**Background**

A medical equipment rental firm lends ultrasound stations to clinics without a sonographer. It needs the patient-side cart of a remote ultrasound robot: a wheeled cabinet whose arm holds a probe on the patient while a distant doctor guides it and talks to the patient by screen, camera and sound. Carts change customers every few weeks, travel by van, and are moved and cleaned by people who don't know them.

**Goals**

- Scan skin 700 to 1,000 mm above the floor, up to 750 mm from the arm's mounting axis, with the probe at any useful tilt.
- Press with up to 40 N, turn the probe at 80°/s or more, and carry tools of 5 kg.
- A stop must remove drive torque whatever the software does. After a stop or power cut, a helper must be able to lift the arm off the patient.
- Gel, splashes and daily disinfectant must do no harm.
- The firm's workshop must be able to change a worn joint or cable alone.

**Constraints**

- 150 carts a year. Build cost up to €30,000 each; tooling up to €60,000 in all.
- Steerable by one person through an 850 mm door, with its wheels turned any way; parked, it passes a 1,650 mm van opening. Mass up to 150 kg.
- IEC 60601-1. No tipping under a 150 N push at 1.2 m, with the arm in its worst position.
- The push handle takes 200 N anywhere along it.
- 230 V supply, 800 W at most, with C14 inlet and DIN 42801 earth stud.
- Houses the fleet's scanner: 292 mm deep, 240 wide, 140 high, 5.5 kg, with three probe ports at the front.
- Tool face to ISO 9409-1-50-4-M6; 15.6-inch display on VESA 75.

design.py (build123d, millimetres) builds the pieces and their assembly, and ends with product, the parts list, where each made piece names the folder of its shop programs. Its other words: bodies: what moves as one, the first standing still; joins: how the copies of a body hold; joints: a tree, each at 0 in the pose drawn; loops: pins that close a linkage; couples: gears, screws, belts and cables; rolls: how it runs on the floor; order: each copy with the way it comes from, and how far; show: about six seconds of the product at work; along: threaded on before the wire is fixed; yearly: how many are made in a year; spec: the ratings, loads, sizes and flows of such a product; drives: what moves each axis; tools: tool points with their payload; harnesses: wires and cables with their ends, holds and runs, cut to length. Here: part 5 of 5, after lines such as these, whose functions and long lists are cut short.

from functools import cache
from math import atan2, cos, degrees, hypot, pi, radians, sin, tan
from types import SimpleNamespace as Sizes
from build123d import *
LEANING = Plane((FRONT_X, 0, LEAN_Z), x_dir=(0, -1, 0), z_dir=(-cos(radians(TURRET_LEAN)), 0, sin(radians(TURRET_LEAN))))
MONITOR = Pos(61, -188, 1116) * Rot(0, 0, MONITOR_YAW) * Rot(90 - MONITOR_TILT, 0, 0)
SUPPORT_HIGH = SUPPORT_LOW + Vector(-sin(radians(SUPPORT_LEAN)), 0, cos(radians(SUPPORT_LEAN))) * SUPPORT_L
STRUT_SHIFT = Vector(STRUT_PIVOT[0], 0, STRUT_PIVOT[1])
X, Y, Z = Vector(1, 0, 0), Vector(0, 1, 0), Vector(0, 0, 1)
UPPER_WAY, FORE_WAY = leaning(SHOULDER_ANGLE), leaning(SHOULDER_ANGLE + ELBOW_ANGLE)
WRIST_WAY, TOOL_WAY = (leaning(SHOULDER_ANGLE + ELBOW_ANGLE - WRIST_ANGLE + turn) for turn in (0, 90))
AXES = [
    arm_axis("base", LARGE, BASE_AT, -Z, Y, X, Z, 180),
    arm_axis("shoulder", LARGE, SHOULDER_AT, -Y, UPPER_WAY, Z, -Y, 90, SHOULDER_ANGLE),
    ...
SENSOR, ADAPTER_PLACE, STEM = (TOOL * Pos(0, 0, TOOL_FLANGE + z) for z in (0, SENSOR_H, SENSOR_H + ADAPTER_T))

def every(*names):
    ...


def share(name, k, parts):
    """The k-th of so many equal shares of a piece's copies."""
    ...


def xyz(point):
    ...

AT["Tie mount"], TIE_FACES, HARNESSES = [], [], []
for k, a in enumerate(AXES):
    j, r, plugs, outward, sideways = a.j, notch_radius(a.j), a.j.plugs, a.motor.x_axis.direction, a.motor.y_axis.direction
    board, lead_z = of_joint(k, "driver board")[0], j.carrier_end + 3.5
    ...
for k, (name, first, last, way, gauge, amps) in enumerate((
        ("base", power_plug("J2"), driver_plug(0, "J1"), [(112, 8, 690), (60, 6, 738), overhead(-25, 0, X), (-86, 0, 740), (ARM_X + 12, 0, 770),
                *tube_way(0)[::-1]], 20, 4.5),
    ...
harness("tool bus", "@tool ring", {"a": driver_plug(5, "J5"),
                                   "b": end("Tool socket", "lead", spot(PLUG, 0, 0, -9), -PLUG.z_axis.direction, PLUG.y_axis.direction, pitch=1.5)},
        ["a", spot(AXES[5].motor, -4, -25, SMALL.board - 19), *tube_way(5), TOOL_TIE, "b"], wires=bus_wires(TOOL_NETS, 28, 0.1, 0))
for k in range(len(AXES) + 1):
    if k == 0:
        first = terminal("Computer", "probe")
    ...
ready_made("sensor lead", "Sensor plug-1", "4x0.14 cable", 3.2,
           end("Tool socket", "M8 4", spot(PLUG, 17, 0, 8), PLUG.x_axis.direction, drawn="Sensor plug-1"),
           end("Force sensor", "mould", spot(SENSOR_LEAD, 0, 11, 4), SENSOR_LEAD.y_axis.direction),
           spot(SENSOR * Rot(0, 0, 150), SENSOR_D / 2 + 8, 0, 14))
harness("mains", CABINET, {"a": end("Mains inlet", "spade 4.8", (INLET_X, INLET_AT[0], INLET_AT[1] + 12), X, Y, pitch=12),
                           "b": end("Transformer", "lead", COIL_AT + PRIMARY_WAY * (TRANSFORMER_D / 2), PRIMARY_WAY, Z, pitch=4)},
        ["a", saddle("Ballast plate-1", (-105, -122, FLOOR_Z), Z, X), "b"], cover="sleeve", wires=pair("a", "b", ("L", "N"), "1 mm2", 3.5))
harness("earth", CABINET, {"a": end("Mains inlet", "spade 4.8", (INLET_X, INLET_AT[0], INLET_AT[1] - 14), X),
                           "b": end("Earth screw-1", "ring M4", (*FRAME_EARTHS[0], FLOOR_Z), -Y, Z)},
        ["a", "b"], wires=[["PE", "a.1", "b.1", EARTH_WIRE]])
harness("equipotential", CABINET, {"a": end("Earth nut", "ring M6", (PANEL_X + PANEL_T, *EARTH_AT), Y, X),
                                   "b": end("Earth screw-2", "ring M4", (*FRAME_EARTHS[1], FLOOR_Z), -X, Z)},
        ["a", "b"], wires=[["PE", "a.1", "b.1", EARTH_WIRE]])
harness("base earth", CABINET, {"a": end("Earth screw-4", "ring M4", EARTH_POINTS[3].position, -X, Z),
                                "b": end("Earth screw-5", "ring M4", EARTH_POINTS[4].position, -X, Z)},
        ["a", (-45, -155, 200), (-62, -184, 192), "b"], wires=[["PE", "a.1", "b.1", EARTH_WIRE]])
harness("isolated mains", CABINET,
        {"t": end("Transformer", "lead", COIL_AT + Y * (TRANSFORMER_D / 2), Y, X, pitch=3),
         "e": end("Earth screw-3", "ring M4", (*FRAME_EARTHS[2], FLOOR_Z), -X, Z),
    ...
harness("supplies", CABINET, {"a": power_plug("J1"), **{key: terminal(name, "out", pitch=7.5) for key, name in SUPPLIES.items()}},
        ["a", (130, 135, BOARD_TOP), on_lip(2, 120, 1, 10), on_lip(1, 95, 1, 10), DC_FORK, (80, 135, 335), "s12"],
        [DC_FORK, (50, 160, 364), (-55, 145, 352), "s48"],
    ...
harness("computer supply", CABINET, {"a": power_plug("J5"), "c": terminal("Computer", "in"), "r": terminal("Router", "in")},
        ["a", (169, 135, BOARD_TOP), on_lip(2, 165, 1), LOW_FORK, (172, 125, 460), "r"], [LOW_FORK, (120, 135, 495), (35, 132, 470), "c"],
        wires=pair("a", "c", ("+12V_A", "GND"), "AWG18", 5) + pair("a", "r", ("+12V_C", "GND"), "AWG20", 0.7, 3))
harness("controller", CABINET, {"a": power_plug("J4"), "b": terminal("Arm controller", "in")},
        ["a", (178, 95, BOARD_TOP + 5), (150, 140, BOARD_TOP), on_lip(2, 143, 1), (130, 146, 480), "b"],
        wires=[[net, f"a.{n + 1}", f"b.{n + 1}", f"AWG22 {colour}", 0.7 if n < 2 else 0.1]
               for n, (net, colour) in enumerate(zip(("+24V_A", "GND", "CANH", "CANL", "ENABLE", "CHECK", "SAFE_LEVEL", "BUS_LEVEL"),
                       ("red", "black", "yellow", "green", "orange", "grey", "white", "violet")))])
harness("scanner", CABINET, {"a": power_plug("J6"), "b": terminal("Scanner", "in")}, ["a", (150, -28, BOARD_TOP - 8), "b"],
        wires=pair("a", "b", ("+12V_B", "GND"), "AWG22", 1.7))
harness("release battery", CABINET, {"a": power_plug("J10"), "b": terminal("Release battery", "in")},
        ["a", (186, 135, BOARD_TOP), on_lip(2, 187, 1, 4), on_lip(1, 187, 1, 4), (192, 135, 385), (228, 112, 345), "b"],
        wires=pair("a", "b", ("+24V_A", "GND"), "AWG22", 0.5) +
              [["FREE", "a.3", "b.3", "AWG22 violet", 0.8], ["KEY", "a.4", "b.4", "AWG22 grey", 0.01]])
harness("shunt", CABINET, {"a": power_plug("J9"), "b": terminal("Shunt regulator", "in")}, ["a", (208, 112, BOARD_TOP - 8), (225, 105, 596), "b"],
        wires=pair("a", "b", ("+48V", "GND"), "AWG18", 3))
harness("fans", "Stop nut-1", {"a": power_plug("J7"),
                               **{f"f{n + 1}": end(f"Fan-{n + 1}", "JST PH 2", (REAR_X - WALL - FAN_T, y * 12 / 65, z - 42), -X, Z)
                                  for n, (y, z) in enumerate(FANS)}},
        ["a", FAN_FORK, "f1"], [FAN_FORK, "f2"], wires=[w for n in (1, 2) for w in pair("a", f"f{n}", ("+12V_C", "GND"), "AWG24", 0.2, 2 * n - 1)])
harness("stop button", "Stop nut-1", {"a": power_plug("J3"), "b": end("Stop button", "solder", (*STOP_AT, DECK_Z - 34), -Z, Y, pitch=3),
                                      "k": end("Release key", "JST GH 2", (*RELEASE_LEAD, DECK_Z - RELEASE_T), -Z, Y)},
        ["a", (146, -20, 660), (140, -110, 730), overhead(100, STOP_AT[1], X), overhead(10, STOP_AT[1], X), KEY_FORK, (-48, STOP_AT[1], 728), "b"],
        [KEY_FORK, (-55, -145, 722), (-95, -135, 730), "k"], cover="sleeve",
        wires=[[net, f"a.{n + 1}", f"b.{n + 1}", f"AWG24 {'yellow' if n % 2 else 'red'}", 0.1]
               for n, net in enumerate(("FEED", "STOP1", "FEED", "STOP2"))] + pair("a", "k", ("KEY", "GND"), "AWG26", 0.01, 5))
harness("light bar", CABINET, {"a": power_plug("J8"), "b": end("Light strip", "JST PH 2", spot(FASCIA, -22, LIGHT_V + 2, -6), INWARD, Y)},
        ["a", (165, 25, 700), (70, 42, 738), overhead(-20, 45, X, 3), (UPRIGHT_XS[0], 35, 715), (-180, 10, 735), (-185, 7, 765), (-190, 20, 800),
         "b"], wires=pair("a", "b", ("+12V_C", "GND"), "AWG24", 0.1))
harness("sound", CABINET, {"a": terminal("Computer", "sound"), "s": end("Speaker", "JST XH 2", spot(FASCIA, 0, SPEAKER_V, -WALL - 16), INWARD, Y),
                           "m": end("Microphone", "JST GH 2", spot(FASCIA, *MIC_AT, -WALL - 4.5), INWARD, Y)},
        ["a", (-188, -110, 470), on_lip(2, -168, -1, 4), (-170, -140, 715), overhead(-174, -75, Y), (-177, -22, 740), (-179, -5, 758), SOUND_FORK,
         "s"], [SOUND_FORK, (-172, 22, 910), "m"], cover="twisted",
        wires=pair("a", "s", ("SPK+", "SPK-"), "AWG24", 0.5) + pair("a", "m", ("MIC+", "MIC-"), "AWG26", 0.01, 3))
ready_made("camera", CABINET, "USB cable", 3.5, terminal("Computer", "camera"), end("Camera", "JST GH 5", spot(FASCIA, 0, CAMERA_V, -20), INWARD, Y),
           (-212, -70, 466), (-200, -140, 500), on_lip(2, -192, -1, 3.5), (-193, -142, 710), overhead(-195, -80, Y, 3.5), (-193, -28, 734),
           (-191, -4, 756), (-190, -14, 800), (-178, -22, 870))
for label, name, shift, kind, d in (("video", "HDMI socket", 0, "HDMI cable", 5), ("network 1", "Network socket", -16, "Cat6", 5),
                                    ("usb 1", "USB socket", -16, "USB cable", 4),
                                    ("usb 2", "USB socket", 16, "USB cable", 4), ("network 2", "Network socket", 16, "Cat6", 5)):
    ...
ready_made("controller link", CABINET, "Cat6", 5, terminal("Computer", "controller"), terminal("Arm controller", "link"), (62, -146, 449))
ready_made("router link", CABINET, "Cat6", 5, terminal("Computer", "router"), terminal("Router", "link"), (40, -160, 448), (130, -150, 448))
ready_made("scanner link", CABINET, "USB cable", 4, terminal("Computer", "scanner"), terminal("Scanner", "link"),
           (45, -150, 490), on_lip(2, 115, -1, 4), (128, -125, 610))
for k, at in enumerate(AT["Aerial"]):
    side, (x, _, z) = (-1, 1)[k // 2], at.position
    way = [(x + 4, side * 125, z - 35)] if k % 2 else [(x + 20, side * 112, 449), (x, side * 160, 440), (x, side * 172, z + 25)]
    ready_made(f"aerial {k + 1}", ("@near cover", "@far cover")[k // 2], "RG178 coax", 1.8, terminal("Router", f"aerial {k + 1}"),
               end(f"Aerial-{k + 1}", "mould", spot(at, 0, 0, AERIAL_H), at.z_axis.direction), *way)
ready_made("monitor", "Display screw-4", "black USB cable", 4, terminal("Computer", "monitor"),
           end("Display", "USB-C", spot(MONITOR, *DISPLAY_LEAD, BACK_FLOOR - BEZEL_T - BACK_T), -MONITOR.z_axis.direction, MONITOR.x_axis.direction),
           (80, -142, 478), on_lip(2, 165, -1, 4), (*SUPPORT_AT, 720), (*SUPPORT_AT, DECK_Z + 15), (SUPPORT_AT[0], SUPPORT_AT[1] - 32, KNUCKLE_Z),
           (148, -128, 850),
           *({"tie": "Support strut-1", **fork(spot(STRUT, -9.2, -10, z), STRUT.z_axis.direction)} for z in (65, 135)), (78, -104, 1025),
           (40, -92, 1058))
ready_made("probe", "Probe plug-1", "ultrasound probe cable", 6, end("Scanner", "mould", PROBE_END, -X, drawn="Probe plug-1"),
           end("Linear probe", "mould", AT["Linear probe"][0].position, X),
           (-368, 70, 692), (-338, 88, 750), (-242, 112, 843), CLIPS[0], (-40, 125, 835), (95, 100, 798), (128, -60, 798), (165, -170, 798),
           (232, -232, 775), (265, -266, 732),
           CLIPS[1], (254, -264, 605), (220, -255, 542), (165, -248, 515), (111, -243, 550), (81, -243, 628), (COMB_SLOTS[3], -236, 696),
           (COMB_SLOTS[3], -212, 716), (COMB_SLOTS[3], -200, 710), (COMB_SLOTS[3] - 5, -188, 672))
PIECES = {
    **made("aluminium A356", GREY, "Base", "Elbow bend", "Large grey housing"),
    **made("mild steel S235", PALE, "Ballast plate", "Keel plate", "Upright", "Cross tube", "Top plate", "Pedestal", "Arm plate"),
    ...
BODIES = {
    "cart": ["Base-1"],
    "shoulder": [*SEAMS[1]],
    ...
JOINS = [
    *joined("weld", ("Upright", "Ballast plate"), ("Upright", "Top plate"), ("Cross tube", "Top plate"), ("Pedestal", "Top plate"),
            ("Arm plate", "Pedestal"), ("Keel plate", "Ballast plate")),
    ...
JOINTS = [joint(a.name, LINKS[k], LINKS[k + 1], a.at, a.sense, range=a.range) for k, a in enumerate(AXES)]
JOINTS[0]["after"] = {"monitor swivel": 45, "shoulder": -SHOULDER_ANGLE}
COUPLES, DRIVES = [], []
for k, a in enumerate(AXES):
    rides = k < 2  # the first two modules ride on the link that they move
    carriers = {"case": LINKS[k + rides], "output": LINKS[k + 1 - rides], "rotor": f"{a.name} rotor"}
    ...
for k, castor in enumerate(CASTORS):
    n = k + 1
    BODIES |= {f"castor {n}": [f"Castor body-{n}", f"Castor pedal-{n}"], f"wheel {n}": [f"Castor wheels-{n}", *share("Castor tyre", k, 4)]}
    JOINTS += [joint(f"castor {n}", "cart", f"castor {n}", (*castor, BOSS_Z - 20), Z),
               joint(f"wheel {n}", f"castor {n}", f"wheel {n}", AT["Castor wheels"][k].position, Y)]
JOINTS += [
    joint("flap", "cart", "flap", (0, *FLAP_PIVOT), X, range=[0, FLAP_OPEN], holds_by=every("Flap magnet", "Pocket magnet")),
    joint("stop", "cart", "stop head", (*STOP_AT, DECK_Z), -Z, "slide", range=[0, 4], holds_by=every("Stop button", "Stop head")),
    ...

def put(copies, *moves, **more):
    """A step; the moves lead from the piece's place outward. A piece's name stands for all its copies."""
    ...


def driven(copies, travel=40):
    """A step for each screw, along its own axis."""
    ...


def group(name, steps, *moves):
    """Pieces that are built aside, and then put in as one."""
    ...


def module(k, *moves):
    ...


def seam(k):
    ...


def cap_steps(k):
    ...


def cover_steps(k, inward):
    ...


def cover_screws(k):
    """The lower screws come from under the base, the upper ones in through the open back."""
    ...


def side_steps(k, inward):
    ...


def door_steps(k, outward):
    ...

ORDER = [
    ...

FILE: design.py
    *group("forearm", [put("Elbow bend"), put("Forearm tube", FORE_WAY * 50), put("Forearm collar", FORE_WAY * 50),
                       *driven(share("Link pin", 1, 2))], Y * -100),
    *seam(4),
    *module(3, FORE_WAY * 100),
    *seam(5),
    *module(4, Y * 150),
    *seam(6),

    *module(5, WRIST_WAY * 100),
    *seam(7),
    *group("tool ring", [put("Tool ring"), *driven(every("Tool tie mount", "Tool socket"), 50)], TOOL_WAY * 60),
    *seam(8),
    *(put(name, TOOL_WAY * 60) for name in ("Sensor dowel", "Force sensor", "Sensor screw")),
    *driven(every("Sensor plug")),
    *group("probe holder", [put("Holder stem"), put("Holder adapter", TOOL_WAY * -30), *driven([*every("Stem screw"), "Clamp liner-1", "Clamp lip-1"]),
                            put("Plug seal", TOOL_WAY * -20), put("Line plug", TOOL_WAY * -40), *driven(every("Plug screw"))], TOOL_WAY * 60),
    put("Adapter screw", TOOL_WAY * 140),
    put("Convex probe", TOOL_WAY * 120),
    *group("jaw", [put("Clamp jaw"), *driven(["Clamp liner-2", "Clamp lip-2"])], WRIST_WAY * -60),
    put("Jaw screw", WRIST_WAY * -60),
    *(step for k in range(6) for step in cap_steps(k)),
    put("Deck spacer", Z * 40),
    *group("deck", [put("Deck"), put("Deck kerb", Z * 30)], Z * 1, X * 650),
    put("Deck screw", Z * 60),
    put("Deck sleeve", Z * 40),
    *group("near shroud", [put("Near shroud"), put(["Shroud bracket-1"], Y * 110), put("Shroud gasket", Y * 20)], Y * -320),
    *group("far shroud", [put("Far shroud"), put(["Shroud bracket-2"], Y * -110)], Y * 320),
    put("Shroud screw", X * -150),
    put("Release key", Z * 30),
    put(every("Stop button", "Stop head"), Z * 60),
    put("Stop nut", Z * -45, Y * 60, X * 450),
    *group("handle", [put("Handle rail"), put("Handle post", Z * -30), put("Rail screw", Z * 30), put("Handle grip", Z * 30),
                      put("Grip screw", Z * -120), put("Near handle cap", Y * -30), put("Far handle cap", Y * 30)], Z * 100),
    put("Handle screw", Z * -50, X * 200),
    put([f"Support {part}-1" for part in ("socket", "knuckle", "arm", "strut", "head", "bracket", "plate")], Z * 100),
    put("Support screw", Z * -50, X * 300),
    *group("monitor", [put("Monitor bezel"), *(put(name, MONITOR.z_axis.direction * -50) for name in ("Display", "Monitor back", "Monitor screw"))],
           MONITOR.z_axis.direction * 150),
    *driven(every("Display screw"), 20),
    put("Front leg trim", Z * 10),
    put("Rear leg trim", Z * 10),
    put("Front apron", X * -200),
    *group("front cover", [*cover_steps(0, X), put("Port bezel", X * -40),
                           *group("fascia", [put("Fascia"), *(put(name, LEANING.z_dir * -50)
                                   for name in ("Camera", "Camera screw", "Speaker", "Microphone", "Light strip"))], LEANING.z_dir * 60)], X * -250),
    *cover_screws(0),
    *group("near cover", [*side_steps(0, Y), *group("pocket", [put("Probe pocket"), put("Pocket magnet", Y * -20), put("Linear probe", Y * -50),
            *group("flap", [put("Flap"), put("Cable comb", Y * 20), put("Flap magnet", Y * 20)], Y * -30), put(["Flap pin-1"], X * -70),
                                                                put(["Flap pin-2"], X * 80)], Y * -60),
                          *group("gel holder", [put("Gel holder"), put("Holder nut", Y * -10, X * -100)], Y * -40), put("Holder screw", Y * 70)],
           Y * -200),
    *cover_screws(1),
    *group("far cover", side_steps(1, -Y), Y * 200),
    *cover_screws(2),
    *door_steps(0, -Y),
    *door_steps(1, Y),
    *group("rear cover", [put("Rear cover"), put("Fan", X * -40), put("Fan screw", X * 30), put("Filter mat", X * -40)], X * 200),
    put("Rear screw", X * 200),
    put(["Probe clip-1"], Y * 150),
    put(["Probe clip-2"], X * 80),
    put("Probe plug", X * -80),
    put("Gel bottle", Z * 90, Y * -150),
]

#     the seconds.
SCAN = [((-17, 22, -27, 5, 0, -17), 1), ((18, 17, -12, -5, 0, 18), 1.3), ((29, 20, -19, 14, -24, -38), 0.8), ((5, 22, -13, -11, 28, -64), 1),
        ((20, 19, -3, -31, -5, -1), 0.9), ((0,) * 6, 1)]

product = {
    "name": "Remote ultrasound robot cart",
    "yearly": 150,
    "pieces": PIECES,
    "bodies": BODIES,
    "joins": JOINS,
    "joints": JOINTS,
    "couples": COUPLES,
    "drives": DRIVES,
    "loops": [{"between": ["support strut", "support head"], "at": xyz(SUPPORT_HIGH + STRUT_SHIFT), "axis": xyz(Y)}],
    "rolls": {"along": [-1, 0, 0], "wheels": [[f"wheel {k + 1}", *share("Castor tyre", k, 4)] for k in range(4)]},
    "tools": [{"on": "Tool ring-1", "at": xyz(SENSOR.position), "payload_kg": 5}],
    "order": ORDER,
    "harnesses": HARNESSES,
    "show": [{"move": {**{a.name: angle for a, angle in zip(AXES, angles)}, "monitor pan": 22 * any(angles)}, "seconds": seconds}
             for angles, seconds in SCAN],
    "spec": {"grams": 120000,
             "loads": [{"on": "Convex probe-1", "newtons": 40, "way": xyz(Z)}, {"on": "Handle grip-1", "newtons": 200, "way": xyz(-X)}],
             "volts": 230, "watts": 800, "mates": [["Tool ring-1", "PCD 50"], ["Monitor back-1", "VESA 75"]]},
}
